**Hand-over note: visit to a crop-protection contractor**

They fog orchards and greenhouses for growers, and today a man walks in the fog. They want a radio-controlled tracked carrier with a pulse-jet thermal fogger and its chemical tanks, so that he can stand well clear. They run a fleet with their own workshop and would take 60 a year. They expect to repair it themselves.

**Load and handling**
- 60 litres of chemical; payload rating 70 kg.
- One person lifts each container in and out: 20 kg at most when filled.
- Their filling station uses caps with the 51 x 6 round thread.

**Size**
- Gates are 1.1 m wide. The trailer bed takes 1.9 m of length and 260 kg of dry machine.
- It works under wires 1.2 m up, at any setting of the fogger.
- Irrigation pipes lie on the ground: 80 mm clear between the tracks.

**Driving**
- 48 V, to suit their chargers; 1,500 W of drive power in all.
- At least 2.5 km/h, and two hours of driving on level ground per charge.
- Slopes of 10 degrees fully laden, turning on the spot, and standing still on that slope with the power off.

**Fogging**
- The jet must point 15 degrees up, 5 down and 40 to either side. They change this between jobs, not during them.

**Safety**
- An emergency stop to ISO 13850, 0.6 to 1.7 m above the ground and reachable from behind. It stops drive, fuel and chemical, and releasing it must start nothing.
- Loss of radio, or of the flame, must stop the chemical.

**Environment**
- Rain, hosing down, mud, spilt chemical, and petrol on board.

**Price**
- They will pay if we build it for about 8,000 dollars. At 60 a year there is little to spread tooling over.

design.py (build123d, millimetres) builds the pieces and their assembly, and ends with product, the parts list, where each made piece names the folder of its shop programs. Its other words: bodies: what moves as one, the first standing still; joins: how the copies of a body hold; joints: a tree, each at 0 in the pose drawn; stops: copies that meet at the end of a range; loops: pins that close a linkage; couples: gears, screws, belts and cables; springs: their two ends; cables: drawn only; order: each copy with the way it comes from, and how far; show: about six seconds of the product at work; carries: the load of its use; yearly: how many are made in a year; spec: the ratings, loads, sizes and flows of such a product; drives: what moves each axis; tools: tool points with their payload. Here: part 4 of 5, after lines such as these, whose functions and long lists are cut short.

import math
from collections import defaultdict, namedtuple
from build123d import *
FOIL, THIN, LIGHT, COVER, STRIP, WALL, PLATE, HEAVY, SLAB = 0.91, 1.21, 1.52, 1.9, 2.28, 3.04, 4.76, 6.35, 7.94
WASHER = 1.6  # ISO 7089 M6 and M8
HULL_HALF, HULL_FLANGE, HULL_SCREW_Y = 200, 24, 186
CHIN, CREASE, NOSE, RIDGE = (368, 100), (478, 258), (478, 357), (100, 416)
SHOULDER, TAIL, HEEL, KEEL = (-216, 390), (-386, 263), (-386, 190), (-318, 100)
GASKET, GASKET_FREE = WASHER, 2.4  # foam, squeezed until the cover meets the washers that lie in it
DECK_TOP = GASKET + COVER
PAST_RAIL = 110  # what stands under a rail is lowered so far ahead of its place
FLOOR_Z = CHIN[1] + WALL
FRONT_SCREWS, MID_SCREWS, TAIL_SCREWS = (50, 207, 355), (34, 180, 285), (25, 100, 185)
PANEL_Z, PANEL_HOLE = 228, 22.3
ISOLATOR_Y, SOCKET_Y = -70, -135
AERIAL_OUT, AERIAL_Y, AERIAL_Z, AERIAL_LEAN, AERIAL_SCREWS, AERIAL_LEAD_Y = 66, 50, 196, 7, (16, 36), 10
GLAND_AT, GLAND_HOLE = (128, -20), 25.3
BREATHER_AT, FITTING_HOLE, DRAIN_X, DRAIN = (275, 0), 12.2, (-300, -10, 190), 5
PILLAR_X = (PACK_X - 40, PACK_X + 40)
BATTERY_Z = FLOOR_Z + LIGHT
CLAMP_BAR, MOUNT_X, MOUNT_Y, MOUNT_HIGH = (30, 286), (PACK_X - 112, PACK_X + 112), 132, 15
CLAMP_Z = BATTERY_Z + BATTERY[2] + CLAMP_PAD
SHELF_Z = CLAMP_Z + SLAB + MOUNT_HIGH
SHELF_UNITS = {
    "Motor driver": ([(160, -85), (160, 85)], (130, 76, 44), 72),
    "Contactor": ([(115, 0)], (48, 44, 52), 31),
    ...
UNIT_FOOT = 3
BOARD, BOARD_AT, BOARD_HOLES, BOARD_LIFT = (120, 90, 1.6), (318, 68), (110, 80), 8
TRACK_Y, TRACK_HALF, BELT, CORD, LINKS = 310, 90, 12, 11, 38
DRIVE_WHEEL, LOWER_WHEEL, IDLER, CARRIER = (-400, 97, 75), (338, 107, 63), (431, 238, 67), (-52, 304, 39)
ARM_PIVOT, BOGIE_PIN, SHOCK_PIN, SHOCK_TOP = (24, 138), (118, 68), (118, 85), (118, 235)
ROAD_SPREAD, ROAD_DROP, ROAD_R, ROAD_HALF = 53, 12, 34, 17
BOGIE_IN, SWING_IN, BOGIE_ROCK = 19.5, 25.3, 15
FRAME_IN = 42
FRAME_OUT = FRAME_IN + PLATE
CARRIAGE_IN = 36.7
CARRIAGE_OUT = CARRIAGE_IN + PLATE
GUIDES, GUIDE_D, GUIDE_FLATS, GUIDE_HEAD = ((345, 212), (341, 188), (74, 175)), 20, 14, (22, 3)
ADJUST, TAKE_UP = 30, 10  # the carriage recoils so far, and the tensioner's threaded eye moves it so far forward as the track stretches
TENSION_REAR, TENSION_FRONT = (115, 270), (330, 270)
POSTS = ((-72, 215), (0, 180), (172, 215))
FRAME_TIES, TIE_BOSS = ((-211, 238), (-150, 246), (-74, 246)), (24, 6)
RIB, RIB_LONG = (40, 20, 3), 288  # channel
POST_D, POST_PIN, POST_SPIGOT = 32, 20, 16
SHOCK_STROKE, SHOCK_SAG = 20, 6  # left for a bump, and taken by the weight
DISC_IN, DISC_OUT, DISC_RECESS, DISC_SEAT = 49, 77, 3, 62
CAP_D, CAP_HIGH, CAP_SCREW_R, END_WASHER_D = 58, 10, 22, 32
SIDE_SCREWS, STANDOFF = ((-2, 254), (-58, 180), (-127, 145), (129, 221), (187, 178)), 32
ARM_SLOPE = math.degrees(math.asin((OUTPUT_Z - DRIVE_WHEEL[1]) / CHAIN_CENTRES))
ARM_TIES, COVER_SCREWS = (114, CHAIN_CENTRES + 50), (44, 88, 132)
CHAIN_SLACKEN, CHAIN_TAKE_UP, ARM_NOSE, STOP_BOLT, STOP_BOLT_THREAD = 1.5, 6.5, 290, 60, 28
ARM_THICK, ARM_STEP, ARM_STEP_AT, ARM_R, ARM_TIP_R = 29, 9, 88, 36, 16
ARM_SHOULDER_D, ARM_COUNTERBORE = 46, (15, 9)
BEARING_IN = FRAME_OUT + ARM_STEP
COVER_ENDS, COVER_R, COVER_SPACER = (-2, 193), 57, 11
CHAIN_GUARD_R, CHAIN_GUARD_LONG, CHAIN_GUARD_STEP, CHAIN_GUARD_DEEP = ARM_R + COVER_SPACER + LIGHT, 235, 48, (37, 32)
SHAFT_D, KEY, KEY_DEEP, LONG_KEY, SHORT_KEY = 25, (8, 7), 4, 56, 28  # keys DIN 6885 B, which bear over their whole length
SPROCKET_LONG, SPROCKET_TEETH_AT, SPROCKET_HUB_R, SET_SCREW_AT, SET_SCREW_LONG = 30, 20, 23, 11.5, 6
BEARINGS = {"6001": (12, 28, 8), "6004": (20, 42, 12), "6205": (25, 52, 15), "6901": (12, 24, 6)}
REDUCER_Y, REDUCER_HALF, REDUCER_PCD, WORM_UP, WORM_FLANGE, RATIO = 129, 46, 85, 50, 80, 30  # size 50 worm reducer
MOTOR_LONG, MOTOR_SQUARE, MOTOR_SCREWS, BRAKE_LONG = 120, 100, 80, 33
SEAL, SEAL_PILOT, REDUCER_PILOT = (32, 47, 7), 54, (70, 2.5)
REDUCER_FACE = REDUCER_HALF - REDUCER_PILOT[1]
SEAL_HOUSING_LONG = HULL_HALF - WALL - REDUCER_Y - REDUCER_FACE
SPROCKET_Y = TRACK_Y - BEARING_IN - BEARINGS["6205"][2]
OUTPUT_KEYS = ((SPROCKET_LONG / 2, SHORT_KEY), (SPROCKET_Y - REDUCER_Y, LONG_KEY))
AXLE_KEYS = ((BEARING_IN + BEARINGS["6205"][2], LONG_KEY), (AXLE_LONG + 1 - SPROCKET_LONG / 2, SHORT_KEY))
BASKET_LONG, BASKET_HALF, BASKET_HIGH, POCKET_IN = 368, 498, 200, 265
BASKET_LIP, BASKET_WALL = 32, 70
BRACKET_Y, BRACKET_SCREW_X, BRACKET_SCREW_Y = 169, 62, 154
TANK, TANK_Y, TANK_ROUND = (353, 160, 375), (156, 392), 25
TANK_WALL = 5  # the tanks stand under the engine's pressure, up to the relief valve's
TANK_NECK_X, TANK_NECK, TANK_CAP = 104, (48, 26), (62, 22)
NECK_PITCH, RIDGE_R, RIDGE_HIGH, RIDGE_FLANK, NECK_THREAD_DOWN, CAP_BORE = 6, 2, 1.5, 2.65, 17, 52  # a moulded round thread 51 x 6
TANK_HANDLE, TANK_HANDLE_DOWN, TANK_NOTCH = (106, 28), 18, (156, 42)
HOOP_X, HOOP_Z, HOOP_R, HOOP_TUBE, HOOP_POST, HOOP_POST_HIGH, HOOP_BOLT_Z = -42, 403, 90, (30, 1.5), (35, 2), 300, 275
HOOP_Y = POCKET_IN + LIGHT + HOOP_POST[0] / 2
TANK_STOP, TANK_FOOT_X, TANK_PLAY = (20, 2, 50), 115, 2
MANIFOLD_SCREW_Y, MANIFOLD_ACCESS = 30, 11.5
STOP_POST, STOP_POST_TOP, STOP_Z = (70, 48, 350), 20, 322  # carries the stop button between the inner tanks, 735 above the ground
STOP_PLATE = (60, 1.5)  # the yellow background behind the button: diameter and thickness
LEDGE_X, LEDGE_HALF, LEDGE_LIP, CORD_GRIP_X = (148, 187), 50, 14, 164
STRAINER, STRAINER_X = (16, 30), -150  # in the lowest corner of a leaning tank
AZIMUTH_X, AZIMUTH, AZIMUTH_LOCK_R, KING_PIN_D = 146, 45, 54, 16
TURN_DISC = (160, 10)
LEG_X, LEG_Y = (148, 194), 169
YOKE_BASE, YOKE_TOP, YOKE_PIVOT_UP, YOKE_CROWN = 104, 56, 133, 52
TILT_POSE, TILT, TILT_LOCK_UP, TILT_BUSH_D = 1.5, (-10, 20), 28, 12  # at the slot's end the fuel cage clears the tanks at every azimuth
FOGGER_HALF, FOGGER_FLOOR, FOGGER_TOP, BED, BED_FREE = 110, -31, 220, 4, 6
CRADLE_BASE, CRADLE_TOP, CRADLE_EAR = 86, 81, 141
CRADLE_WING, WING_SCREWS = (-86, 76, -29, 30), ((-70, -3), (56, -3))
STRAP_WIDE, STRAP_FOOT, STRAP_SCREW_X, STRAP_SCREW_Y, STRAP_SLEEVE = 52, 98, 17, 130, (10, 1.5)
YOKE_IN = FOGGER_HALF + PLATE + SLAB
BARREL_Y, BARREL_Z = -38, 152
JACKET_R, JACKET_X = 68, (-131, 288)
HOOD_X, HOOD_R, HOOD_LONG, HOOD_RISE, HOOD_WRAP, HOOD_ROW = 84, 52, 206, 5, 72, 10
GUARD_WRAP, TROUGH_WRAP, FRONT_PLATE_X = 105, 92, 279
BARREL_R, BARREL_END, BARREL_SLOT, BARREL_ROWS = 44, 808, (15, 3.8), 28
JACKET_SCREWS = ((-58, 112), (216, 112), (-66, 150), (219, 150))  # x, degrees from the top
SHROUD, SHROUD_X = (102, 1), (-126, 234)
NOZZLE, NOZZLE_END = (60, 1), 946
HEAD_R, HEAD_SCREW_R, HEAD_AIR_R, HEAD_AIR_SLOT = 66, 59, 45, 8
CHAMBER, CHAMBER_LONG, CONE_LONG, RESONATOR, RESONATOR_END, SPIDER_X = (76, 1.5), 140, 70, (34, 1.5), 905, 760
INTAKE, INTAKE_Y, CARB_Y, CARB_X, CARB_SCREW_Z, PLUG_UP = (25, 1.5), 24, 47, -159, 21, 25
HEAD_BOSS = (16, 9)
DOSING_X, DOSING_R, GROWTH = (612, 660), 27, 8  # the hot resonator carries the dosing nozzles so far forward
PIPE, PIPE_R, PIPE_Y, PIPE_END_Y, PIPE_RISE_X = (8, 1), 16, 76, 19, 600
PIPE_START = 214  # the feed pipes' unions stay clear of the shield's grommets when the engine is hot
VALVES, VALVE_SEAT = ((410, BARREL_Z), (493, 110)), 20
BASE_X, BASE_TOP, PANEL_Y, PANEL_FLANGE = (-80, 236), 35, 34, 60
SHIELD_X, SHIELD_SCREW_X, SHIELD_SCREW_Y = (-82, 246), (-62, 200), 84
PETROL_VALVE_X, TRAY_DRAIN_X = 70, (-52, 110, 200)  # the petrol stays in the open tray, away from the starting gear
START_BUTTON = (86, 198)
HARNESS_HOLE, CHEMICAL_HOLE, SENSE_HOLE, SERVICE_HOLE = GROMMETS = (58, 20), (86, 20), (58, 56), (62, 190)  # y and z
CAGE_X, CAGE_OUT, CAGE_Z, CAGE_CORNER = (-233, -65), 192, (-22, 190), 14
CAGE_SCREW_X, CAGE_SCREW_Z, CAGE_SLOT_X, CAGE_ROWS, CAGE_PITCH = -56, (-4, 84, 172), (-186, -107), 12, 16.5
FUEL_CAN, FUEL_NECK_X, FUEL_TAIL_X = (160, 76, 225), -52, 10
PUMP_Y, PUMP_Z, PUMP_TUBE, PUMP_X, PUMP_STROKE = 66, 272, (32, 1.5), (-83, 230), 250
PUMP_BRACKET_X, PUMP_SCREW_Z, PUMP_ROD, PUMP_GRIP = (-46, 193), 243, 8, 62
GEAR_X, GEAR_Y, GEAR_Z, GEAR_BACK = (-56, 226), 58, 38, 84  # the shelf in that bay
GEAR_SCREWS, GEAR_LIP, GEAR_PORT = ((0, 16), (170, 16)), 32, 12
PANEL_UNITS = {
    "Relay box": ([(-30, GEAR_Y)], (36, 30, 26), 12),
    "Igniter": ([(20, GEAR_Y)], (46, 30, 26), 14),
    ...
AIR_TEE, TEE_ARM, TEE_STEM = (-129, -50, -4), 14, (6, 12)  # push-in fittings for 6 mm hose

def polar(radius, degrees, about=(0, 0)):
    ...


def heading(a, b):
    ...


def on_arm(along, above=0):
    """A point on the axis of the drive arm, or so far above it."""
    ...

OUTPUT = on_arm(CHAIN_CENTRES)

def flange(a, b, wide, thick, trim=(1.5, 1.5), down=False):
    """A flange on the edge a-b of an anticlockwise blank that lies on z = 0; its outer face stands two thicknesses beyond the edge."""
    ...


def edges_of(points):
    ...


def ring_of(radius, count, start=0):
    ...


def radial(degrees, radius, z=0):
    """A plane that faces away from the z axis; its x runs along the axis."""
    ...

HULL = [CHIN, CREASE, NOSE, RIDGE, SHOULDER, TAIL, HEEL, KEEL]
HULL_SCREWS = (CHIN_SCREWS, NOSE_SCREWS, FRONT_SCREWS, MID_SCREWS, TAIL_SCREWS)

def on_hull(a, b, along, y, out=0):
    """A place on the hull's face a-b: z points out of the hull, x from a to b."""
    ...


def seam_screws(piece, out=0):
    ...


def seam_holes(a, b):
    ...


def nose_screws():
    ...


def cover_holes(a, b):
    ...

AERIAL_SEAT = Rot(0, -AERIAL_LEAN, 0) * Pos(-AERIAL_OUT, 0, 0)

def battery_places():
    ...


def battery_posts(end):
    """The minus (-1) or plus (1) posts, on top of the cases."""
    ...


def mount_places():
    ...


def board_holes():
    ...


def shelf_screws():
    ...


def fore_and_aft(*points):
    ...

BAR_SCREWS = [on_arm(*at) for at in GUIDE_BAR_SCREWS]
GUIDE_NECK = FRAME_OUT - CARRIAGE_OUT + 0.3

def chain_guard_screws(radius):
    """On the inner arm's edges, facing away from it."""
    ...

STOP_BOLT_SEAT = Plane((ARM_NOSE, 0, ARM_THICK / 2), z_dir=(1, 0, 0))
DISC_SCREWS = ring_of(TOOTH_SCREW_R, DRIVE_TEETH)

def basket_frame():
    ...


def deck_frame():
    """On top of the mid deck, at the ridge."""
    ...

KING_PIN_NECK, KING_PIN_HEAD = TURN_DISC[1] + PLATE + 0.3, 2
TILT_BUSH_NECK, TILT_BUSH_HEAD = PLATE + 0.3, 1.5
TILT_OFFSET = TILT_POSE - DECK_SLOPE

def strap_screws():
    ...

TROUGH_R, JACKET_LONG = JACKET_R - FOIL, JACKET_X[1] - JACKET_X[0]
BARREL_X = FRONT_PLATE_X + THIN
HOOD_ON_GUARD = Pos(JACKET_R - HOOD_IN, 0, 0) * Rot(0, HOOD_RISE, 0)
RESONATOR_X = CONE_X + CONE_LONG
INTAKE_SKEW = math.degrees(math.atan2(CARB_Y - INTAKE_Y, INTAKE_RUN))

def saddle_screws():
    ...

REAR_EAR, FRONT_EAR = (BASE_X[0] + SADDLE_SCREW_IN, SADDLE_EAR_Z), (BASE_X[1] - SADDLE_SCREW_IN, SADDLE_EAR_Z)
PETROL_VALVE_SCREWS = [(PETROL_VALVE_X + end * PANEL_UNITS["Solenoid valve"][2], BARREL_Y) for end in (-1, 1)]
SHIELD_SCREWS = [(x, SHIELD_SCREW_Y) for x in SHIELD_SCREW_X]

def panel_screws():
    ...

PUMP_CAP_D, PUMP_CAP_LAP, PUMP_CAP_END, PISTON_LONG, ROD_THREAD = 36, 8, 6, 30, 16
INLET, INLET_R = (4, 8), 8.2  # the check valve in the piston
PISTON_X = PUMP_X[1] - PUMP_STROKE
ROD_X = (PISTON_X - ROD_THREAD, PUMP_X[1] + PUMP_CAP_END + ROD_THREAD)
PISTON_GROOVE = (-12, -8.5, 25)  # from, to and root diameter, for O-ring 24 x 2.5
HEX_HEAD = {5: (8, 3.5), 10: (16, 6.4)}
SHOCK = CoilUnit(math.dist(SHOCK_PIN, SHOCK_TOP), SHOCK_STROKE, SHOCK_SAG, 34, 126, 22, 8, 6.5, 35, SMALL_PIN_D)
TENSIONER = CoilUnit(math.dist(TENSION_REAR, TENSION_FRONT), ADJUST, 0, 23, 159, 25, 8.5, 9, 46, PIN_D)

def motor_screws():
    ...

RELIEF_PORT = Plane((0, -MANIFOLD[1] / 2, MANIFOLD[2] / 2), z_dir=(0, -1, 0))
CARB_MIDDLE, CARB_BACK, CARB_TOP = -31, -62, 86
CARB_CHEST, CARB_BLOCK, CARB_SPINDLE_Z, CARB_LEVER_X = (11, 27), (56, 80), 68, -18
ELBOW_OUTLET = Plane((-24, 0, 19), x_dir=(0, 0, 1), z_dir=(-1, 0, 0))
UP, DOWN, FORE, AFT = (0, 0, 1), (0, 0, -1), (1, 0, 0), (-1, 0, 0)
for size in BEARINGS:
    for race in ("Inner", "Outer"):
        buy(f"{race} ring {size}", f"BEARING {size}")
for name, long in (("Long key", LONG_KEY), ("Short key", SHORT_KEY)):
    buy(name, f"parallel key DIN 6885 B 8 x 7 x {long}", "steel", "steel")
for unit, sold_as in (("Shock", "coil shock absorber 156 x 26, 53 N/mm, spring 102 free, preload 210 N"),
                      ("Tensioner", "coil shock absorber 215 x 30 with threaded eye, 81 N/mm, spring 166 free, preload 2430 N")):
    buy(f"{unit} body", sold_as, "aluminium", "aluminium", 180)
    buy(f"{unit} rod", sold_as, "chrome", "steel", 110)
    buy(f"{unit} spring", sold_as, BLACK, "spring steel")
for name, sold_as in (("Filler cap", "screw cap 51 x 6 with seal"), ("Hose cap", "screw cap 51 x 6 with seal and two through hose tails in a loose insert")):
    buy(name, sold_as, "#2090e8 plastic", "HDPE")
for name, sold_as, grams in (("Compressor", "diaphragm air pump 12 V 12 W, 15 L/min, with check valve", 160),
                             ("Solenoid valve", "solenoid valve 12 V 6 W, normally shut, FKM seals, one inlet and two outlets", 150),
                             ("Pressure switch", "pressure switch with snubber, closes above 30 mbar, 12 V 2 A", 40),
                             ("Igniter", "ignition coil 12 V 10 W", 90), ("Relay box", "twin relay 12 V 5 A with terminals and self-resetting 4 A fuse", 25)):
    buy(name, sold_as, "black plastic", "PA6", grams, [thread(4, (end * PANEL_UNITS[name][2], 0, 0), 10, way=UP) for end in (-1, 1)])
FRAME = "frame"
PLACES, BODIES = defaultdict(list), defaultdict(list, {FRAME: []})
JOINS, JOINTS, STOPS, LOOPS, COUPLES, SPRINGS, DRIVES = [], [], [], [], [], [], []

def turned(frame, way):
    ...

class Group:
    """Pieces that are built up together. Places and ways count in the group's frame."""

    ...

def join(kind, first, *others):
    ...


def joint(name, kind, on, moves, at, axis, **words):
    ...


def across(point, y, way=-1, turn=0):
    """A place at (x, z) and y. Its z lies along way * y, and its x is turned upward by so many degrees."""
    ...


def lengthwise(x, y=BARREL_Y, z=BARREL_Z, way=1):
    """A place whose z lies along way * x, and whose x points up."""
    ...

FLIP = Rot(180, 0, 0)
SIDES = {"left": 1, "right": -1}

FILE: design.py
class Track:
    """One side's running gear; u counts outward from the middle of its track."""

    def __init__(self, hand):
        self.hand, self.side, self.rims, self.sprockets = hand, SIDES[hand], {}, []

    def named(self, what):
        return f"{self.hand} {what}"

    def point(self, at, u=0):
        return at[0], self.side * (TRACK_Y + u), at[1]

    def out(self, far):
        return 0, self.side * far, 0

    def facing(self, at, u, way=1, turn=0):
        """A place whose z points outward (1) or inward (-1)."""
        return across(at, self.side * (TRACK_Y + u), way * self.side, turn)

    def both(self, points, u):
        """Places on both faces of the unit, facing away from its middle."""
        return [self.facing(at, way * u, way) for way in (-1, 1) for at in points]

    def flat(self, u, thick, at=(0, 0), turn=0):
        """The place of a plate that lies from u to u + thick."""
        return across(at, self.side * (TRACK_Y + u + thick / 2) + thick / 2, -1, turn)

    def wheel(self, what, on, at):
        return joint(self.named(what), "hinge", on, self.named(what), self.point(at), (0, 1, 0))

    def bogie(self, which, end):
        name, middle = self.named(f"{which} bogie"), (end * BOGIE_PIN[0], BOGIE_PIN[1])
        bogie, axes = Group(name, name), [(middle[0] + k * ROAD_SPREAD, middle[1] - ROAD_DROP) for k in (-1, 1)]
        plates = [bogie.put("Bogie plate", self.flat(-BOGIE_IN - PLATE, PLATE, middle))]
        bush = bogie.put("Bogie bush", self.facing(middle, 0), 60)
        for k, at in enumerate(axes, 1):
            what = f"{which} road wheel {k}"
            wheel = Group(self.named(what), self.named(what))
            tyre, axle = wheel.put("Road wheel", self.facing(at, 0)), wheel.put("Road axle", self.facing(at, 0), 50, body=name)
            for place in self.both([at], ROAD_HALF - BEARINGS["6001"][2]):
                inner, outer = wheel.bearing("6001", place, inner_body=name)
                join("press", axle, inner)
                join("press", tyre, outer)
            wheel.put_all("Road spacer", self.both([at], ROAD_HALF), 10, name)
            bogie.fit(wheel, self.out(60))
            self.rims[self.wheel(what, name, at)] = tyre
        plates.append(bogie.put("Bogie plate", self.flat(BOGIE_IN, PLATE, middle), self.out(30)))
        join("press", bush, *plates)
        bogie.screw(5, 12, self.both(axes, BOGIE_IN + PLATE), "Flange screw")
        return bogie

    def coil_unit(self, kind, sizes, rod_eye, body_eye, rod_body, body_body):
        """The parts of a bought shock absorber between two pins. Its spring stays with the end that is pinned to the frame."""
        dx, dz = polar(1, heading(rod_eye, body_eye))
        at = Location(Plane(self.point(rod_eye), x_dir=(dz, 0, -dx), z_dir=(dx, 0, dz)))
        SPRINGS.append({"copy": f"{kind} spring-{len(PLACES[f'{kind} spring']) + 1}",
                        "from": [rod_body, list((at * Pos(0, 0, sizes.seat)).position)], "to": [body_body, list((at * Pos(0, 0, sizes.collar)).position)]})
        return [(f"{kind} rod", at, rod_body), (f"{kind} body", at, body_body), (f"{kind} spring", at, FRAME if rod_body == FRAME else body_body)]

    def swing_arm(self, which, end):
        name, shock, rod = [self.named(f"{which} {what}") for what in ("arm", "shock", "shock rod")]
        pivot, bogie_pin, shock_pin, top = [(end * x, z) for x, z in (ARM_PIVOT, BOGIE_PIN, SHOCK_PIN, SHOCK_TOP)]
        arm = Group(name, name)
        inner, outer = [self.flat(u, PLATE) * (Location() if end > 0 else Pos(0, 0, PLATE) * Rot(0, 180, 0)) for u in (-SWING_IN - PLATE, SWING_IN)]
        plates = [arm.put("Swing arm", inner)]
        hub = arm.put("Swing hub", self.facing(pivot, 0), 90)
        bogie = self.bogie(which, end)
        arm.fit(bogie, self.out(100))
        piston, cylinder, _ = arm.unit(self.coil_unit("Shock", SHOCK, shock_pin, top, rod, shock), (0, 0, 60))
        pins = arm.put_all("Bogie pin", [self.facing(at, 0) for at in (bogie_pin, shock_pin)], 70)
        plates.append(arm.put("Swing arm", outer, self.out(30)))
        join("press", hub, *plates)
        arm.put_all("Arm spacer", self.both([pivot], SWING_IN + PLATE), 20)
        arm.screw(5, 12, self.both([bogie_pin, shock_pin], SWING_IN + PLATE), "Flange screw")
        joint(name, "hinge", FRAME, name, self.point(pivot), (0, -end, 0), range=[ARM_DROOP, ARM_LIFT])
        # A bogie rocks at any height of its arm, and the track gives way under it
        joint(bogie.name, "hinge", name, bogie.name, self.point(bogie_pin), (0, 1, 0), range=[-BOGIE_ROCK, BOGIE_ROCK], after={name: ARM_LIFT})
        joint(shock, "hinge", FRAME, shock, self.point(top), (0, 1, 0))
        joint(rod, "slide", shock, rod, self.point(shock_pin), UP, range=[-SHOCK_SAG, SHOCK_STROKE])
        LOOPS.append({"between": [rod, name], "at": self.point(shock_pin), "axis": (0, 1, 0)})
        STOPS.extend({"joint": name, "at": angle, "between": [piston, cylinder]} for angle in (ARM_DROOP, ARM_LIFT))
        return arm

    def spindle(self, what, kind, size, at, end, holder):
        """A live axle in its tube."""
        spindle = Group(self.named(f"{what} spindle"), holder)
        housing, axle = spindle.put(f"{kind} tube", self.facing(at, 0)), spindle.put(f"{kind} axle", self.facing(at, 0), 130, body=self.named(what))
        for place in self.both([at], end - BEARINGS[size][2]):
            inner, outer = spindle.bearing(size, place, inner_body=self.named(what))
            join("press", axle, inner)
            join("press", housing, outer)
        self.wheel(what, holder, at)
        return spindle

    def carriage(self):
        """All but its outer plate, which goes on over the front shock."""
        name = self.named("carriage")
        carriage = Group(name, name)
        joint(name, "slide", FRAME, name, self.point(GUIDES[0]), FORE, range=[-ADJUST, 0])
        carriage.put("Carriage plate", self.flat(-CARRIAGE_OUT, PLATE))
        for what, at in (("idler", IDLER), ("lower wheel", LOWER_WHEEL)):
            carriage.fit(self.spindle(what, "Idler", "6004", at, CARRIAGE_OUT, name), self.out(130))
        carriage.put_all("Carriage pin", [self.facing(at, 0) for at in (*GUIDES, TENSION_FRONT)], 90)
        carriage.screw(8, 16, [self.facing(TENSION_FRONT, -CARRIAGE_OUT, -1)], "Flange screw")
        carriage.put("Short eye spacer", self.facing(TENSION_FRONT, -CARRIAGE_IN), 90)
        carriage.unit(self.coil_unit("Tensioner", TENSIONER, TENSION_REAR, TENSION_FRONT, FRAME, name), self.out(90))
        carriage.put("Short eye spacer", self.facing(TENSION_FRONT, CARRIAGE_IN, -1), -40)
        return carriage

    def drive_arm(self, way):
        """The inner (-1) or outer (1) arm with its bearing."""
        name = "Outer arm" if way > 0 else "Inner arm"
        arm = Group(self.named(name.lower()))
        face = self.facing(DRIVE_WHEEL, way * (FRAME_OUT + ARM_THICK), -way, ARM_SLOPE)
        block = arm.put(name, face)
        _, outer = arm.bearing("6205", self.facing(DRIVE_WHEEL, way * (BEARING_IN + BEARINGS["6205"][2]), -way), inner_body=self.named("drive wheel"))
        join("press", block, outer)
        if way < 0:
            post, _ = polar(math.dist(DRIVE_WHEEL[:2], POSTS[0]), heading(DRIVE_WHEEL, POSTS[0]) - ARM_SLOPE)
            stop, seat = Group(self.named("stop bolt")), face * Location(STOP_BOLT_SEAT)
            stop.screw(10, STOP_BOLT, [seat * Pos(0, 0, post - POST_D / 2 - HEX_HEAD[10][1] - ARM_NOSE)], "Hex bolt")
            stop.put("Thin nut M10", seat, -STOP_BOLT)
            arm.fit(stop, turned(seat, (0, 0, STOP_BOLT)))
        return arm

    def key(self, group, shaft, keyway, body):
        middle, long = keyway
        return group.put("Long key" if long == LONG_KEY else "Short key", shaft * Location(radial(0, SHAFT_D / 2 - KEY_DEEP, middle)), KEY_DEEP + 1, turned(shaft, (0, 0, 170)), body=body)

    def sprocket(self, group, at, travel, body):
        place = self.facing(at, SPROCKET_Y - TRACK_Y, -1, ARM_SLOPE + 180)
        self.sprockets.append(group.put("Chain sprocket", place, travel, body=body))
        group.put("Set screw", place * Location(radial(0, SHAFT_D / 2 - KEY_DEEP + KEY[1] + SET_SCREW_LONG, SET_SCREW_AT)), 30, body=body)

    def output_shaft(self):
        name, end = self.named("output"), self.facing(OUTPUT, SPROCKET_Y - TRACK_Y, -1, ARM_SLOPE + 180)
        shaft = Group(self.named("output shaft"), name)
        shaft.put("Output shaft", end)
        self.key(shaft, end, OUTPUT_KEYS[0], name)
        self.sprocket(shaft, OUTPUT, -40, name)
        shaft.put("End washer", end * FLIP, 20)
        shaft.screw(8, 20, [end * FLIP * Pos(0, 0, PLATE)])
        shaft.put("Seal sleeve", end * Pos(0, 0, SPROCKET_LONG), 140)
        self.key(shaft, end, OUTPUT_KEYS[1], name)
        return shaft

    def drive_wheel(self, axle):
        name, turn = self.named("drive wheel"), ARM_SLOPE + 180
        rim, wheel = Group(self.named("toothed wheel"), name), Group(name, name)
        hub = rim.put("Drive hub", self.facing(DRIVE_WHEEL, 0, turn=turn))
        for way in (-1, 1):
            disc = self.facing(DRIVE_WHEEL, way * FRAME_IN, way, turn)
            rim.put("Drive disc", disc, 30)
            rim.screw(5, 16, [disc * Pos(*at, SLAB) for at in DISC_SCREWS], "Flange screw")
        wheel.put("Drive axle", axle)
        wheel.fit(self.drive_arm(1), self.out(-190))
        self.key(wheel, axle, AXLE_KEYS[0], name)
        wheel.fit(rim, self.out(-170))
        return wheel, hub

    def outer_plate(self):
        plate = Group(self.named("outer plate"))
        sheet = plate.put("Frame plate", self.flat(FRAME_IN, PLATE))
        plate.clinch(sheet, 5, [self.facing(at, FRAME_IN, -1) for at in BAR_SCREWS])
        plate.put("Guide bar", self.flat(FRAME_OUT, SLAB, BAR_SCREWS[0], heading(*BAR_SCREWS)), self.out(20))
        plate.screw(5, 16, [self.facing(at, FRAME_OUT + SLAB) for at in BAR_SCREWS], "Flange screw")
        plate.put_all("Side standoff", [self.facing(at, FRAME_OUT) for at in SIDE_SCREWS], 20)
        plate.screw(8, 16, [self.facing(at, FRAME_IN, -1) for at in SIDE_SCREWS])
        return plate

    def fit_chain_guard(self, robot):
        """Welded, and slid on from the rear."""
        guard, arm = Group(self.named("chain guard")), self.facing(DRIVE_WHEEL, -FRAME_OUT - ARM_THICK, 1, ARM_SLOPE)
        wrap = guard.put("Chain guard", arm)
        join("weld", wrap, guard.put("Chain guard plate", self.flat(-FRAME_OUT - ARM_THICK - CHAIN_GUARD_DEEP[0] - LIGHT, LIGHT, DRIVE_WHEEL), self.out(-20)))
        robot.put_all("Cover spacer", [arm * Location(seat) for seat in chain_guard_screws(ARM_R)], 20)
        robot.fit(guard, turned(arm, (-CHAIN_GUARD_LONG - 50, 0, 0)))
        robot.screw(8, 25, [arm * Location(seat) for seat in chain_guard_screws(CHAIN_GUARD_R)])

    def running_gear(self):
        wheel, carriage, unit = self.named("drive wheel"), self.named("carriage"), Group(self.named("track unit"))
        pivots, ties = [*fore_and_aft(ARM_PIVOT, SHOCK_TOP), TENSION_REAR, *FRAME_TIES], [on_arm(along) for along in ARM_TIES]
        eyes = [*fore_and_aft(SHOCK_TOP), TENSION_REAR]
        unit.put("Frame plate", self.flat(-FRAME_OUT, PLATE))
        unit.put_all("Frame post", [self.facing(at, HULL_HALF - TRACK_Y) for at in POSTS], -120)
        unit.put_all("Post sleeve", [self.facing(at, -FRAME_IN) for at in POSTS], 110)
        unit.put_all("Tie pin", [self.facing(at, 0) for at in ties], 110)
        unit.put_all("Pivot pin", [self.facing(at, 0) for at in pivots], 110)
        unit.screw(8, 16, [self.facing(at, -FRAME_OUT, -1) for at in pivots], "Flange screw")
        unit.put_all("Eye spacer", [self.facing(at, -FRAME_IN) for at in eyes], 110)
        unit.fit(self.carriage(), self.out(130))
        for which, end in (("front", 1), ("rear", -1)):
            unit.fit(self.swing_arm(which, end), self.out(110))
        unit.put("Carriage plate", self.flat(CARRIAGE_IN, PLATE), self.out(40), body=carriage)
        unit.screw(8, 16, [self.facing(TENSION_FRONT, CARRIAGE_OUT)], "Flange screw", carriage)
        unit.put_all("Eye spacer", [self.facing(at, FRAME_IN, -1) for at in eyes], -50)
        unit.fit(self.spindle("carrier", "Carrier", "6901", CARRIER, FRAME_OUT, FRAME), self.out(130))
        unit.fit(self.outer_plate(), self.out(40))
        unit.put_all("End washer", [self.facing(at, FRAME_OUT) for at in POSTS], 30)
        unit.screw(8, 20, [self.facing(at, FRAME_OUT + PLATE) for at in POSTS])
        unit.screw(8, 16, [self.facing(at, FRAME_OUT) for at in pivots if at not in FRAME_TIES], "Flange screw")
        unit.put_all("Tie boss", [self.facing(at, FRAME_OUT) for at in FRAME_TIES], 20)
        unit.screw(8, 20, [self.facing(at, FRAME_OUT + TIE_BOSS[1]) for at in FRAME_TIES], "Cap screw")
        unit.put_all("Guide bush", self.both(GUIDES, CARRIAGE_OUT), 30, carriage)
        unit.screw(8, 25, self.both(GUIDES, CARRIAGE_OUT + GUIDE_NECK + GUIDE_HEAD[1]), body=carriage)

        for what, disc, at in (("idler", "Idler disc", IDLER), ("lower wheel", "Lower disc", LOWER_WHEEL), ("carrier", "Carrier disc", CARRIER)):
            body, cap = self.named(what), self.facing(at, DISC_OUT - DISC_RECESS, turn=20)
            self.rims[body] = unit.put_all(disc, [self.facing(at, 0, way, 20) for way in (1, -1)], 40, body)[0]
            unit.put_all("End washer", self.both([at], DISC_SEAT), 30, body)
            unit.screw(8, 20, self.both([at], DISC_SEAT + PLATE), body=body)
            unit.put("Hub cap", cap, 20, body=body)
            unit.screw(5, 20, [cap * Pos(*hole, CAP_HIGH) for hole in ring_of(CAP_SCREW_R, 4)], body=body)

        axle = self.facing(DRIVE_WHEEL, BEARING_IN + BEARINGS["6205"][2], -1, ARM_SLOPE + 180)
        unit.fit(self.drive_arm(-1), self.out(-80))
        drive_wheel, hub = self.drive_wheel(axle)
        unit.fit(drive_wheel, self.out(190))
        unit.screw(8, 140, [self.facing(at, FRAME_OUT + ARM_THICK - ARM_COUNTERBORE[1]) for at in ties], "Cap screw")
        self.key(unit, axle, AXLE_KEYS[1], wheel)
        self.sprocket(unit, DRIVE_WHEEL, 60, wheel)
        unit.put("End washer", self.facing(DRIVE_WHEEL, SPROCKET_Y - SPROCKET_LONG - TRACK_Y, -1), 30, body=wheel)
        unit.screw(8, 20, [self.facing(DRIVE_WHEEL, SPROCKET_Y - SPROCKET_LONG - PLATE - TRACK_Y, -1)], body=wheel)
        return unit, hub

    def close(self, robot, hub):
        """Chain, track and covers, once the track unit is on the hull."""
        wheel, output, carriage = [self.named(what) for what in ("drive wheel", "output", "carriage")]
        # The chain is set to sag 3 mm
        chain = robot.put("Chain", self.facing(DRIVE_WHEEL, SPROCKET_Y - SPROCKET_TEETH_AT - TRACK_Y, turn=ARM_SLOPE), in_place="opened")
        self.fit_chain_guard(robot)

        track = robot.put("Track", self.flat(0, 0), in_place="wound")
        robot.put("Side plate", self.flat(FRAME_OUT + STANDOFF, WALL), self.out(40))
        robot.screw(8, 16, [self.facing(at, FRAME_OUT + STANDOFF + WALL) for at in SIDE_SCREWS])
        face = FRAME_OUT + ARM_THICK
        robot.put_all("Cover spacer", [self.facing(on_arm(along), face) for along in COVER_SCREWS], 30)
        robot.put("Chain cover", self.facing(DRIVE_WHEEL, face + COVER_SPACER, turn=ARM_SLOPE), 30)
        robot.screw(8, 25, [self.facing(on_arm(along), face + COVER_SPACER + WALL) for along in COVER_SCREWS])

        drive = joint(self.named("track"), "hinge", FRAME, wheel, self.point(DRIVE_WHEEL), (0, 1, 0))
        self.wheel("output", FRAME, OUTPUT)
        COUPLES.append({"follows": output, "drive": drive, "between": self.sprockets, "belt": chain})
        # The hub's teeth mesh with the track's, and the whole track runs round with them
        COUPLES.extend({"follows": body, "drive": drive, "between": [rim, hub], "belt": track} for body, rim in self.rims.items())
        STOPS.append({"joint": carriage, "at": 0, "between": [self.rims[self.named("idler")], track]})

    def mount(self, robot):
        """Reducer, track unit and motor, on the hull."""
        output, rotor, wall = self.named("output"), self.named("rotor"), self.side * HULL_HALF
        gearbox, flange = Group(self.named("gearbox")), lengthwise(OUTPUT[0] + WORM_FLANGE, self.side * REDUCER_Y, OUTPUT[1] + WORM_UP)
        middle, face = across(OUTPUT, self.side * REDUCER_Y), across(OUTPUT, self.side * (REDUCER_Y + REDUCER_FACE), self.side)
        _, worm, worm_wheel = gearbox.unit([("Reducer case", middle, None), ("Worm", flange, rotor), ("Worm wheel", middle * Rot(0, 0, ARM_SLOPE + 180), output)])
        housing = gearbox.put("Seal housing", face, 40)
        join("press", housing, gearbox.put("Lip seal", face * Pos(0, 0, SEAL_HOUSING_LONG + WALL - SEAL[2]), 20))
        robot.fit(gearbox, self.out(-40), (PAST_RAIL, 0, 0), (0, 0, 350))
        robot.screw(8, 40, [across(OUTPUT, wall, self.side) * Pos(at) for at in ring_of(REDUCER_PCD / 2, 4, 45)])
        robot.fit(self.output_shaft(), self.out(130))
        unit, hub = self.running_gear()
        robot.fit(unit, self.out(150))
        robot.screw(10, 25, [across(at, wall - self.side * (WALL + RIB[2]), -self.side) for at in POSTS], "Hex bolt", then=[self.out(-60), (0, 0, 300)])
        end = across(OUTPUT, self.side * (REDUCER_Y - REDUCER_HALF), -self.side)
        robot.put("End washer", end, 20, (PAST_RAIL, 0, 0), (0, 0, 300), body=output)
        robot.screw(8, 20, [end * Pos(0, 0, PLATE)], body=output)
        self.close(robot, hub)
        motor = robot.unit([("Motor", flange, None), ("Motor rotor", flange, rotor), ("Motor brake", flange * Pos(0, 0, MOTOR_LONG), None)], (34, 0, 0), self.out(-30), (0, 0, 300))
        robot.screw(6, 20, [flange * Pos(*at, 10) for at in motor_screws()], "Cap screw")
        joint(rotor, "hinge", FRAME, rotor, flange.position, FORE)
        COUPLES.append({"follows": rotor, "drive": output, "ratio": RATIO, "between": [worm, worm_wheel], "unit": True})
        DRIVES.append({"joint": self.named("track"), "by": motor[:2], "rated": 50, "peak": 100, "speed": 600, "brake": True})


def arm_lift(stroke):
    """How far a swing arm turns up while its shock goes in by so much."""
    arm, base = math.dist(ARM_PIVOT, SHOCK_PIN), math.dist(ARM_PIVOT, SHOCK_TOP)
    rest, end = [math.degrees(math.acos((arm**2 + base**2 - long**2) / (2 * arm * base))) for long in (SHOCK.long, SHOCK.long - stroke)]
    return math.trunc(10 * (rest - end)) / 10


ARM_DROOP, ARM_LIFT = arm_lift(-SHOCK_SAG), arm_lift(SHOCK_STROKE)


def nutted(name, at, nuts):
    """A sheet with its clinch nuts, as (size, places), pressed in on the bench."""
    group = Group(name.lower())
    sheet = group.put(name, at)
    for d, places in nuts:
        group.clinch(sheet, d, places)
    return group, sheet


def build_tub():
    """MIG welded."""
    tub = Group("tub")
    floor, belly = nutted("Belly", Location(), [(5, [lengthwise(TAIL[0] + WALL, AERIAL_Y, AERIAL_Z + up) for up in AERIAL_SCREWS]),
                                                (6, [at * FLIP for at in seam_screws("Belly", -WALL)])])
    tub.fit(floor)
    for hand, side in SIDES.items():
        nuts = [on_hull(a, b, along, side * HULL_SCREW_Y, -WALL) * FLIP for (a, b), screws in zip(edges_of(HULL), HULL_SCREWS) for along in screws]
        flank, wall = nutted(f"Hull side {hand}", across((0, 0), side * HULL_HALF), [(6, nuts)])
        tub.fit(flank, (0, side * 60, 0))
        ribs = [tub.put("Wall rib", Pos(x, side * (HULL_HALF - WALL), FLOOR_Z) * Rot(0, 0, 90 + 90 * side), (0, -side * 40, 0), (0, 0, 350)) for x, _ in POSTS]
        (x, z), (dx, dz) = on_arm(CHAIN_GUARD_LONG + 4), polar(1, ARM_SLOPE)
        end = tub.put("Chain guard end", Location(Plane((x, side * HULL_HALF, z), x_dir=(0, side, 0), z_dir=(dx, 0, dz))), (0, side * 20, 0))
        join("weld", wall, belly, end, *ribs)
        join("weld", belly, *ribs)
    join("weld", belly, tub.put("Battery tray", Pos(0, 0, FLOOR_Z), 350))
    for name in ("Ridge rail", "Shoulder rail"):
        bar, rail = nutted(name, Location(), [(6, [at * FLIP for at in seam_screws(name, -WALL)])])
        tub.fit(bar, (0, 0, 60))
        join("weld", rail, *[f"Hull side {hand}-1" for hand in SIDES])
    return tub


def build_shelf():
    shelf = Group("electrics", frame=Pos(0, 0, SHELF_Z + WALL))
    shelf.clinch(shelf.put("Shelf", Pos(0, 0, -WALL)), 4, [Pos(*at, -WALL) * FLIP for at in shelf_screws()])
    for name, (middles, _, _) in SHELF_UNITS.items():
        shelf.put_all(name, [Pos(at) for at in middles], 70)
    shelf.screw(4, 10, [Pos(*at, UNIT_FOOT) for at in shelf_screws()])
    corners = [Pos(BOARD_AT) * Pos(at) for at in board_holes()]
    shelf.put_all("Board standoff", corners, 20)
    shelf.put("Control board", Pos(*BOARD_AT, BOARD_LIFT), 30)
    shelf.screw(3, 6, [at * Pos(0, 0, BOARD_LIFT + BOARD[2]) for at in corners], "Cap screw")
    return shelf


AERIAL = Pos(TAIL[0], AERIAL_Y, AERIAL_Z) * AERIAL_SEAT


def fit_electrics(robot):
    for name, y, inside in (("Charge socket", SOCKET_Y, False), ("Isolator", ISOLATOR_Y, True)):
        outer, inner = lengthwise(TAIL[0], y, PANEL_Z, -1), lengthwise(TAIL[0] + WALL, y, PANEL_Z)
        if inside:
            robot.put(name, inner * FLIP, -60, (0, 0, 200))
            robot.put("Panel nut M22", outer, 40)
        else:
            robot.put(name, outer, 60)
            robot.put("Panel nut M22", inner, 55, (0, 0, 200))
    join("snap", "Belly-1", robot.put("Aerial grommet", lengthwise(TAIL[0], AERIAL_LEAD_Y, PANEL_Z, -1), 15))
    robot.put("Aerial bracket", Pos(TAIL[0], AERIAL_Y, AERIAL_Z), (-30, 0, 0))
    robot.screw(5, 10, [lengthwise(TAIL[0] - WALL, AERIAL_Y, AERIAL_Z + up, -1) for up in AERIAL_SCREWS])
    robot.put("Aerial", AERIAL * Pos(0, 0, WALL), 20)
    robot.put("Lock nut M6", AERIAL * FLIP, 20)


def fit_batteries(robot):
    """The links are bolted on and booted before the clamp goes in."""
    top, clamp, places = CLAMP_Z, Group("battery clamp"), [Pos(0, 0, BATTERY_Z) * at for at in battery_places()]
    batteries = {k: robot.put("Battery", places[k], *way, (0, 0, 330)) for k, way in ((3, [(PAST_RAIL, 0, 0)]), (0, [(PAST_RAIL, 0, 0)]), (1, []), (2, []))}
    robot.put_all("Battery pillar", [Pos(x, 0, (FLOOR_Z + top) / 2) for x in PILLAR_X], 330)
    robot.screw(8, 20, [Pos(x, 0, CHIN[1]) * FLIP for x in PILLAR_X])
    for k, battery in batteries.items():
        join("press", battery, *robot.put_all("Terminal boot", [Pos(battery_posts(end)[k]) for end in (-1, 1)], 20))
    join("glue", clamp.put("Battery clamp", Pos(0, 0, top)), *clamp.put_all("Clamp pad", [Pos(x, 0, top) for x in MOUNT_X], -20))
    mounts = [Pos(*at, top + SLAB) for at in mount_places()]
    clamp.put_all("Rubber mount", mounts, 20)
    robot.fit(clamp, (0, 0, 20), (PAST_RAIL, 0, 0), (0, 0, 140))
    robot.screw(8, 25, [Pos(x, 0, top + SLAB) for x in PILLAR_X])
    robot.fit(build_shelf(), (0, 0, 10), (60, 0, 0), (0, 0, 130))
    robot.screw(5, 8, [at * Pos(0, 0, MOUNT_HIGH + WALL) for at in mounts])


def deck_screws(a, b, alongs, under=0):
    return [on_hull(a, b, along, side * HULL_SCREW_Y, DECK_TOP + under) for along in alongs for side in (-1, 1)]


GLAND = on_hull(RIDGE, SHOULDER, *GLAND_AT, DECK_TOP)


def seal(cover, sheet, name, a, b, ys=(0,)):
    """Sticks a gasket under a cover, and sets the washers into it."""
    join("glue", sheet, *cover.put_all(name, [on_hull(a, b, 0, y) for y in ys], -30))
    cover.put_all("Washer M6", [on_hull(a, b, *hole) for hole in cover_holes(a, b)], -10)


def close_hull(robot):
    nose, sheet = nutted("Nose cover", Location(), [(6, [at * FLIP for at in seam_screws("Nose cover", -COVER)])])
    seal(nose, sheet, "Chin gasket", CHIN, CREASE)
    seal(nose, sheet, "Nose gasket", CREASE, NOSE, (-HULL_SCREW_Y, HULL_SCREW_Y))
    robot.fit(nose, (50, 0, -10))
    robot.screw(6, 12, nose_screws())
    for name, (a, b) in (("Front deck", (NOSE, RIDGE)), ("Tail cover", (SHOULDER, TAIL)), ("Mid deck", (RIDGE, SHOULDER))):
        deck = Group(name.lower())
        seal(deck, deck.put(name, on_hull(a, b, 0, 0, GASKET)), f"{name.split()[0]} gasket", a, b)
        if name == "Mid deck":
            for fitting, nut, at in (("Gland", "Panel nut M25", GLAND), ("Breather", "Panel nut M12", on_hull(a, b, *BREATHER_AT, DECK_TOP))):
                deck.put(fitting, at, 20)
                deck.put(nut, at * Pos(0, 0, -COVER) * FLIP, 20)
        robot.fit(deck, turned(on_hull(a, b, 0, 0), (0, 0, 50)))
        robot.screw(6, 12, [on_hull(a, b, *hole, DECK_TOP) for hole in seam_holes(a, b)])
    robot.screw(6, 12, deck_screws(NOSE, RIDGE, FRONT_SCREWS[::2]) + deck_screws(SHOULDER, TAIL, TAIL_SCREWS[::2]))


STOP_X = 2 * LIGHT - BASKET_LONG / 2
STOP_SEAT = STOP_X - STOP_PLATE[1]  # the button sits on its yellow plate


def build_basket():
    """MIG welded."""
    basket = Group("basket", frame=basket_frame())
    floor = basket.put("Basket floor", Location())
    for side in SIDES.values():
        half = Rot(0, 0, 90 + 90 * side)
        for x, y, way in [(end * TANK_FOOT_X, way * (TANK[1] / 2 + TANK_PLAY) - middle, way) for middle in TANK_Y for way in (-1, 1) for end in (-1, 1)]:
            join("weld", floor, basket.put("Tank stop", half * Location(Plane((x, y, LIGHT), x_dir=(0, way, 0), z_dir=(way, 0, 0))), (0, 0, 100)))
        divider = basket.put("Basket divider", half * across((0, 0), -POCKET_IN), (0, 0, 100))
        wall = basket.put("Basket side", half * Pos(0, -BASKET_HALF, 0), (0, side * 260, 0))
        post = basket.put("Hoop post", Pos(HOOP_X, side * HOOP_Y, LIGHT), 220)
        join("weld", floor, divider, wall, post)
        join("weld", divider, wall, post)
    join("weld", floor, basket.put("Basket ledge", Location(), 40), basket.put("Stop post", Pos(STOP_X, 0, 0), 100))
    return basket


MANIFOLD_AT = Location(Plane((HOOP_X - HOOP_TUBE[0] / 2, 0, HOOP_Z), x_dir=(0, -1, 0), z_dir=AFT))

def fit_tanks(robot):
    for hand, side in SIDES.items():
        nuts = [basket_frame() * Pos(end * BRACKET_SCREW_X, side * BRACKET_SCREW_Y, -WALL) * FLIP for end in (-1, 1)]
        robot.fit(nutted(f"Basket bracket {hand}", across((0, 0), side * BRACKET_Y), [(6, nuts)])[0], (0, 0, 60))
    robot.screw(6, 16, deck_screws(RIDGE, SHOULDER, MID_SCREWS[1:], WALL) + deck_screws(SHOULDER, TAIL, TAIL_SCREWS[1:2], WALL))
    robot.fit(build_basket(), (0, 0, 60))
    load = Group("load", frame=basket_frame())
    load.steps = robot.steps
    load.screw(6, 10, [Pos(x * BRACKET_SCREW_X, y * BRACKET_SCREW_Y, LIGHT) for x in (-1, 1) for y in (-1, 1)])
    load.put("Button plate", lengthwise(STOP_X, 0, STOP_Z, -1), 20)
    load.put("Stop button", lengthwise(STOP_SEAT, 0, STOP_Z, -1), 60)
    load.put("Panel nut M22", lengthwise(STOP_X + LIGHT, 0, STOP_Z), 55)
    load.put("Cord grip", Pos(CORD_GRIP_X, 0, BASKET_WALL + COVER), 20)
    load.put("Panel nut M12", Pos(CORD_GRIP_X, 0, BASKET_WALL) * FLIP, 20, (-60, 0, 0), (0, 0, 320))
    stands = [Pos(0, side * y, LIGHT) for y in TANK_Y for side in (-1, 1)]
    tanks = load.put_all("Tank", stands, 320)
    join("rests", "Basket floor-1", *tanks)
    for stand, tank in zip(stands, tanks):
        lying = stand * lengthwise(STRAINER_X, 0, TANK_WALL + STRAINER[0] / 2)
        join("rests", tank, load.put("Strainer", lying, (0, 0, TANK_NOTCH[1] + 20), (TANK_NECK_X - STRAINER_X - STRAINER[1] / 2, 0, 0), (0, 0, TANK[2])))
    for name, end in (("Filler cap", -1), ("Hose cap", 1)):
        for k, (stand, tank) in enumerate(zip(stands, tanks), 1):
            rim, body = stand * Pos(end * TANK_NECK_X, 0, TANK[2] + TANK_NECK[1]), f"{name.lower()} {k}"
            middle = list((load.frame * rim).position)
            cap = load.put(name, rim, 3 * NECK_PITCH, 10, body=body, lead=NECK_PITCH)
            load.steps[-1]["at"] = middle
            joint(body, "screw", FRAME, body, middle, turned(load.frame, UP), pitch=NECK_PITCH, range=[0, 720], comes_out=True)
            STOPS.append({"joint": body, "at": 0, "between": [cap, tank]})
    load.put("Hoop", Pos(HOOP_X, 0, 0), 170)
    load.screw(6, 45, [lengthwise(HOOP_X + HOOP_POST[0] / 2, side * HOOP_Y, HOOP_BOLT_Z) for side in (-1, 1)])
    load.put_all("Lock nut M6", [lengthwise(HOOP_X - HOOP_POST[0] / 2, side * HOOP_Y, HOOP_BOLT_Z, -1) for side in (-1, 1)], 20)
    load.put("Manifold", MANIFOLD_AT, 40)
    load.put("Relief valve", MANIFOLD_AT * Location(RELIEF_PORT), 20)
    load.screw(6, 12, [lengthwise(HOOP_X + HOOP_TUBE[1] - HOOP_TUBE[0] / 2, side * MANIFOLD_SCREW_Y, HOOP_Z) for side in (-1, 1)], then=[(40, 0, 0)])


YOKE = deck_frame() * Pos(AZIMUTH_X, 0, HEAVY + TURN_DISC[1])
FOGGER = YOKE * Pos(0, 0, YOKE_PIVOT_UP) * Rot(0, -TILT_OFFSET, 0)


def fit_pedestal(robot):
    stand = Group("bridge")
    bridge = stand.put("Bridge", deck_frame())
    join("weld", bridge, *[stand.put(f"Bridge leg {hand}", across((0, 0), side * LEG_Y), (0, side * 60, 0)) for hand, side in SIDES.items()])
    join("weld", bridge, *stand.put_all("Weld nut M8", [deck_frame() * Pos(AZIMUTH_X, k * AZIMUTH_LOCK_R) * FLIP for k in (-1, 0, 1)], 10))
    robot.fit(stand, (0, 0, 60))
    robot.screw(6, 20, deck_screws(RIDGE, SHOULDER, MID_SCREWS[:1], HEAVY))
    robot.screw(6, 16, deck_screws(NOSE, RIDGE, FRONT_SCREWS[1:2], WALL))
    foot = YOKE * Pos(0, 0, -TURN_DISC[1])
    robot.put("Turn disc", foot, 30)
    yoke = robot.put("Yoke", YOKE, 40, body="yoke")
    robot.put("King pin", foot, 30)
    robot.screw(8, 30, [foot * Pos(0, 0, KING_PIN_NECK + KING_PIN_HEAD)])
    locks = [YOKE * Pos(0, side * AZIMUTH_LOCK_R, PLATE) for side in (-1, 1)]
    washers = robot.put_all("Washer M8", locks, 20)
    screws = robot.screw(8, 30, [at * Pos(0, 0, WASHER) for at in locks], "Cap screw")
    joint("azimuth", "hinge", FRAME, "yoke", YOKE.position, turned(YOKE, UP), range=[-AZIMUTH, AZIMUTH], holds_by=[washers[0], yoke])
    STOPS.extend({"joint": "azimuth", "at": end * AZIMUTH, "between": [screws[0], yoke]} for end in (-1, 1))

    seat, mount = Group("cradle", "fogger", FOGGER), Group("mount", "fogger", FOGGER)
    cradle, cheek = seat.put("Cradle", Location()), FOGGER_HALF + PLATE
    join("weld", cradle, *[seat.put("Tilt boss", across((0, 0), side * (cheek + SLAB / 2) + SLAB / 2), (0, side * 40, 0)) for side in (-1, 1)])
    join("glue", cradle, seat.put("Cradle bed", Pos(0, 0, FOGGER_FLOOR - BED), 130))
    mount.steps = robot.steps
    mount.fit(seat, (0, 0, 120))
    mount.put_all("Tilt bush", [across((0, 0), side * YOKE_IN, side) for side in (-1, 1)], 20)
    mount.screw(8, 16, [across((0, 0), side * (YOKE_IN + TILT_BUSH_NECK + TILT_BUSH_HEAD), side) for side in (-1, 1)])
    locks = [across((0, TILT_LOCK_UP), side * (YOKE_IN + PLATE), side) for side in (-1, 1)]
    washers = mount.put_all("Washer M8", locks, 20)
    screws = mount.screw(8, 16, [at * Pos(0, 0, WASHER) for at in locks])
    swing = [angle - TILT_POSE for angle in TILT]
    joint("tilt", "hinge", "yoke", "fogger", FOGGER.position, (0, -1, 0), range=swing, holds_by=[washers[0], yoke])
    STOPS.extend({"joint": "tilt", "at": angle, "between": [screws[0], yoke]} for angle in swing)
    return mount


def build_jacket():
    """TIG welded, and spot welded where the guards lap."""
    jacket = Group("jacket", "fogger", FOGGER)
    trough = jacket.put("Trough", lengthwise(JACKET_X[0]))
    saddles = [jacket.put("Saddle", Location(Plane((x, BARREL_Y, 0), x_dir=(0, way, 0), z_dir=(way, 0, 0))), (0, 0, -40)) for x, way in zip(BASE_X, (1, -1))]
    ears = across(REAR_EAR, PANEL_Y - THIN - STRIP), across(FRONT_EAR, THIN + STRIP - FOGGER_HALF, 1)
    for saddle, screws, ear in zip(saddles, (saddle_screws()[:2], saddle_screws()[2:]), ears):
        jacket.clinch(saddle, 5, [ear, *[Pos(*at, FOGGER_FLOOR + THIN + STRIP) for at in screws]])
    guard = jacket.put("Jacket guard", lengthwise(JACKET_X[0]), -JACKET_LONG - 10)
    plate = jacket.put("Front plate", lengthwise(FRONT_PLATE_X), 30)
    hood = jacket.put("Hood", lengthwise(HOOD_X) * HOOD_ON_GUARD, (0, 0, 60))
    barrel = jacket.put("Barrel guard", lengthwise(BARREL_X), 40)
    join("weld", trough, *saddles, guard, plate)
    join("weld", guard, hood)
    join("weld", plate, guard, barrel)
    join("weld", barrel, jacket.put("Guard ring", lengthwise(BARREL_END - PLATE), 20))
    return jacket


def jacket_screws(radius):
    return [lengthwise(x) * Location(radial(side * angle, radius)) for x, angle in JACKET_SCREWS for side in (-1, 1)]


def build_cooler():
    """TIG welded."""
    cooler = Group("cooler", "fogger", FOGGER)
    shroud, cap = cooler.put("Shroud", lengthwise(SHROUD_X[0])), cooler.put("Shroud cap", lengthwise(SHROUD_X[1]), 20)
    join("weld", shroud, cap, cooler.put("Shroud flange", lengthwise(SHROUD_X[0]), -20), *cooler.put_all("Shroud post", jacket_screws(SHROUD[0] / 2), 20))
    join("weld", cap, cooler.put("Nozzle tube", lengthwise(SHROUD_X[1]), 20))
    return cooler


def dosing_places(radius):
    return [lengthwise(x) * Location(radial(-90, radius)) for x in DOSING_X]


HEAD_X = SHROUD_X[0] - PLATE
CHECK_VALVE = lengthwise(HEAD_X - HEAD_BOSS[1], z=BARREL_Z - PLUG_UP, way=-1)


def build_engine():
    """TIG welded."""
    engine = Group("engine", "fogger", FOGGER)
    head, chamber = engine.put("Chamber head", lengthwise(HEAD_X)), engine.put("Chamber", lengthwise(SHROUD_X[0]), 20)
    cone, resonator = engine.put("Chamber cone", lengthwise(RESONATOR_X, way=-1), -20), engine.put("Resonator", lengthwise(RESONATOR_X), 20)
    join("weld", chamber, head, cone)
    join("weld", head, *engine.put_all("Head boss", [lengthwise(HEAD_X, z=BARREL_Z + end * PLUG_UP, way=-1) for end in (-1, 1)], 20))
    join("weld", resonator, cone, engine.put("Spider", lengthwise(SPIDER_X), 160), *engine.put_all("Dosing boss", dosing_places(RESONATOR[0] / 2), 20))
    for side in (-1, 1):
        mouth = Location(Plane((HEAD_X, BARREL_Y + side * INTAKE_Y, BARREL_Z), x_dir=(0, side, 0), z_dir=AFT))
        intake = engine.put("Intake tube", mouth * Rot(0, INTAKE_SKEW, 0), 40)
        join("weld", intake, head, engine.put("Carburettor flange", lengthwise(CARB_X, BARREL_Y + side * CARB_Y), -20))
    return engine


def build_base():
    """The tray is spot welded to the panel, which carries the shelf of the starting gear."""
    base = Group("fogger base", "fogger", FOGGER)
    tray, panel = base.put("Base tray", Location()), base.put("Panel", Location(), (0, 30, 0))
    join("weld", tray, panel)
    base.clinch(tray, 5, [across(at, THIN - FOGGER_HALF, 1) for at in WING_SCREWS])
    nuts = [Pos(x, SHIELD_SCREW_Y, FOGGER_TOP - 2 * THIN) * FLIP for x in PUMP_BRACKET_X] + [Pos(*at, FOGGER_FLOOR + 2 * THIN) for at in SHIELD_SCREWS]
    base.clinch(panel, 5, nuts)
    base.clinch(tray, 4, [across(at, PANEL_Y - THIN) for at in GEAR_SCREWS])
    gear = Group("starting gear", "fogger", FOGGER)
    gear.put("Gear shelf", Location())
    for name, (middles, _, _) in PANEL_UNITS.items():
        gear.put_all(name, [Pos(*at, GEAR_Z) for at in middles], 70)
    gear.screw(4, 8, [Pos(*at, GEAR_Z - LIGHT) * FLIP for at in panel_screws()])
    base.fit(gear, (0, 70, 0))
    base.screw(4, 8, [across(at, PANEL_Y + THIN + LIGHT, 1) for at in GEAR_SCREWS])
    base.put("Solenoid valve", Pos(PETROL_VALVE_X, BARREL_Y, FOGGER_FLOOR + THIN), 80)
    base.screw(4, 8, [Pos(*at, FOGGER_FLOOR) * FLIP for at in PETROL_VALVE_SCREWS])
    return base


def build_shield():
    """The feed pipes slide in its grommets as the engine warms."""
    shield = Group("shield", "fogger", FOGGER)
    pan, pipes = shield.put("Side shield", across((0, 0), FOGGER_HALF)), []
    shield.clinch(pan, 4, [across((CAGE_SCREW_X, z), FOGGER_HALF - THIN) for z in CAGE_SCREW_Z])
    join("snap", pan, *shield.put_all("Pipe grommet", [lengthwise(SHIELD_X[1], PIPE_Y, z) for _, z in VALVES], 15))
    feeds = [shield.put(f"{line} feed pipe", lengthwise(PIPE_START, PIPE_Y, z), 40) for line, (_, z) in zip(("Upper", "Lower"), VALVES)]
    for feed, (_, z) in zip(feeds, VALVES):
        join("press", feed, shield.put("Pipe union", lengthwise(PIPE_START, PIPE_Y, z), -20))
    shield.put("Start button", lengthwise(SHIELD_X[1], *START_BUTTON), 30)
    shield.put("Panel nut M12", lengthwise(SHIELD_X[1] - THIN, *START_BUTTON, -1), 25)
    join("snap", pan, *shield.put_all("Grommet", [lengthwise(SHIELD_X[0], *at, -1) for at in GROMMETS], 15))
    for line, at, feed in zip(("Upper", "Lower"), VALVES, feeds):
        name, seat = f"{line.lower()} valve", across(at, PIPE_Y, 1, 180)
        valve, lever = shield.unit([("Ball valve", seat, None), ("Valve lever", seat, name)], (20, 0, 0))
        pipes.append(shield.put(f"{line} dosing pipe", Location(), (12, 0, 0)))
        join("crimp", valve, feed, pipes[-1])  # a union nut swages an olive onto each pipe, and can be undone.
        joint(name, "hinge", "fogger", name, (FOGGER * seat).position, (0, -1, 0), range=[0, 90], holds_by=[lever, valve])
    return shield, pipes


def build_cage():
    """TIG welded."""
    cage = Group("fuel cage", "fogger", FOGGER)
    join("weld", cage.put("Cage back", across((0, 0), FOGGER_HALF + COVER)), cage.put("Cage front", Location(), (0, 90, 0)))
    return cage


def build_fogger():
    fogger = Group("fogger", "fogger", FOGGER)
    fogger.fit(build_jacket())
    fogger.fit(build_cooler(), (SHROUD_X[0] - NOZZLE_END - 20, 0, 0))
    fogger.screw(4, 8, jacket_screws(TROUGH_R))
    fogger.fit(build_engine(), (SHROUD_X[0] - RESONATOR_END - 20, 0, 0))
    head = lengthwise(HEAD_X, way=-1)
    fogger.screw(5, 10, [head * Pos(at) for at in ring_of(HEAD_SCREW_R, 4, 45)])
    for name, end in (("Spark plug", 1), ("Check valve", -1)):
        fogger.put(name, head * Pos(end * PLUG_UP, 0, HEAD_BOSS[1]), 45)
    for side in (-1, 1):
        y = BARREL_Y + side * CARB_Y
        outlet = Pos(CARB_X, y, BARREL_Z)
        fogger.unit([("Carburettor", outlet, None), ("Air cap", outlet * Pos(CARB_MIDDLE + 2, 0, CARB_TOP), None), ("Linkage cover", lengthwise(CARB_X + CARB_BACK, y, way=-1), None),
                     ("Throttle lever", lengthwise(CARB_X + CARB_LEVER_X, y, BARREL_Z + CARB_SPINDLE_Z), None)], (-60, 0, 0))
        for end in (-1, 1):
            fogger.screw(5, 12, [lengthwise(CARB_X + WALL, y, BARREL_Z + end * CARB_SCREW_Z)], "Hex bolt", then=[(0, side * 70, 0)])
    nozzles = fogger.put_all("Dosing nozzle", dosing_places(DOSING_R), 40)
    fogger.fit(build_base(), (0, 0, -270))
    fogger.screw(5, 8, [Pos(*at, FOGGER_FLOOR) * FLIP for at in saddle_screws()] + [across(REAR_EAR, PANEL_Y + THIN, 1), across(FRONT_EAR, -FOGGER_HALF)])
    shield, pipes = build_shield()
    fogger.fit(shield, (0, 90, 0))
    for nozzle, pipe in zip(nozzles, pipes):
        join("crimp", nozzle, pipe)  # a compression union.
    fogger.put_all("Pump bracket", [Pos(x, PUMP_Y + WALL / 2, FOGGER_TOP) for x in PUMP_BRACKET_X], 20)
    fogger.screw(5, 8, [Pos(x, SHIELD_SCREW_Y, FOGGER_TOP + WALL) for x in PUMP_BRACKET_X])
    fogger.fit(build_cage(), (0, 80, 0))
    fogger.screw(5, 8, [Pos(*at, FOGGER_FLOOR) * FLIP for at in SHIELD_SCREWS])
    fogger.screw(4, 8, [across((CAGE_SCREW_X, z), FOGGER_HALF + COVER, 1) for z in CAGE_SCREW_Z])
    return fogger


PUMP_ELBOW = lengthwise(PUMP_X[0] - PUMP_CAP_END, PUMP_Y, PUMP_Z, -1)
PUMP_TEE = PUMP_ELBOW * Location(ELBOW_OUTLET) * Pos(0, 0, TEE_STEM[1] + TEE_ARM)


def build_pump():
    """The lugs are TIG welded to the barrel, and its caps bonded on."""
    pump, plunger = Group("hand pump", "fogger", FOGGER), Group("plunger", "plunger", FOGGER)
    rear, front = [lengthwise(x, PUMP_Y, PUMP_Z, way) for x, way in zip(PUMP_X, (-1, 1))]
    barrel = pump.put("Pump barrel", rear * FLIP)
    for x in PUMP_BRACKET_X:
        at = across((x, PUMP_SCREW_Z), PUMP_Y + WALL / 2)
        lug = pump.put("Pump lug", at, (0, 0, -20))
        pump.clinch(lug, 5, [at * Pos(0, 0, WALL)])
        join("weld", barrel, lug)
    head = pump.put("Pump head", rear, 20)
    join("press", pump.put("Pump elbow", PUMP_ELBOW, 20), pump.put("Pump tee", PUMP_TEE, 20))
    piston = plunger.put("Pump piston", lengthwise(PISTON_X, PUMP_Y, PUMP_Z))
    seal = plunger.put("Piston ring", lengthwise(PISTON_X + sum(PISTON_GROOVE[:2]) / 2, PUMP_Y, PUMP_Z), -20)
    join("press", piston, plunger.put("Inlet valve", lengthwise(PISTON_X - INLET[1], PUMP_Y, PUMP_Z) * Pos(0, INLET_R), 20))
    plunger.put("Pump rod", lengthwise(ROD_X[0], PUMP_Y, PUMP_Z), 20)
    pump.fit(plunger, (PUMP_STROKE + 40, 0, 0))
    guide = pump.put("Pump guide", front, 40)
    grip = pump.put("Pump grip", front * Pos(0, 0, PUMP_CAP_END), 20, body="plunger")
    join("glue", barrel, head, guide)
    joint("pump", "slide", "fogger", "plunger", (FOGGER * front).position, turned(FOGGER, FORE), range=[0, PUMP_STROKE], holds_by=[seal, barrel])
    STOPS.extend({"joint": "pump", "at": at, "between": [copy, guide]} for at, copy in ((0, grip), (PUMP_STROKE, piston)))
    return pump


FUEL = Pos(sum(CAGE_X) / 2, (FOGGER_HALF + CAGE_OUT) / 2, CAGE_Z[0] + COVER)


def fit_fogger(mount):
    mount.fit(build_fogger(), (0, 0, 140))
    mount.put_all("Star knob", [across(at, -FOGGER_HALF - PLATE) for at in WING_SCREWS], 15)
    mount.put_all("Strap sleeve", [Pos(*at, CRADLE_TOP) for at in strap_screws()], 30)
    mount.put("Strap", Location(), 170)
    mount.screw(6, 35, [Pos(*at, STRAP_FOOT + STRIP) for at in strap_screws()], "Cap screw")
    mount.put_all("Lock nut M6", [Pos(*at, CRADLE_TOP - PLATE) * FLIP for at in strap_screws()], 12)
    mount.fit(build_pump(), (0, 0, 40))
    mount.screw(5, 10, [across((x, PUMP_SCREW_Z), PUMP_Y + 1.5 * WALL, 1) for x in PUMP_BRACKET_X])
    mount.put("Air tee", Location(Plane(AIR_TEE, x_dir=UP, z_dir=(0, 1, 0))), (0, -120, 0))
    join("rests", "Cage back-1", mount.put("Fuel can", FUEL, 230))
    mount.put("Fuel cap", FUEL * Pos(FUEL_NECK_X, 0, FUEL_CAN[2] + 21), 30)


def build_robot():
    robot = Group("robot")
    robot.fit(build_tub())
    fit_electrics(robot)
    for hand in SIDES:
        Track(hand).mount(robot)
    fit_batteries(robot)
    close_hull(robot)
    mount = fit_pedestal(robot)
    fit_tanks(robot)
    fit_fogger(mount)
    return robot.steps


ORDER = build_robot()
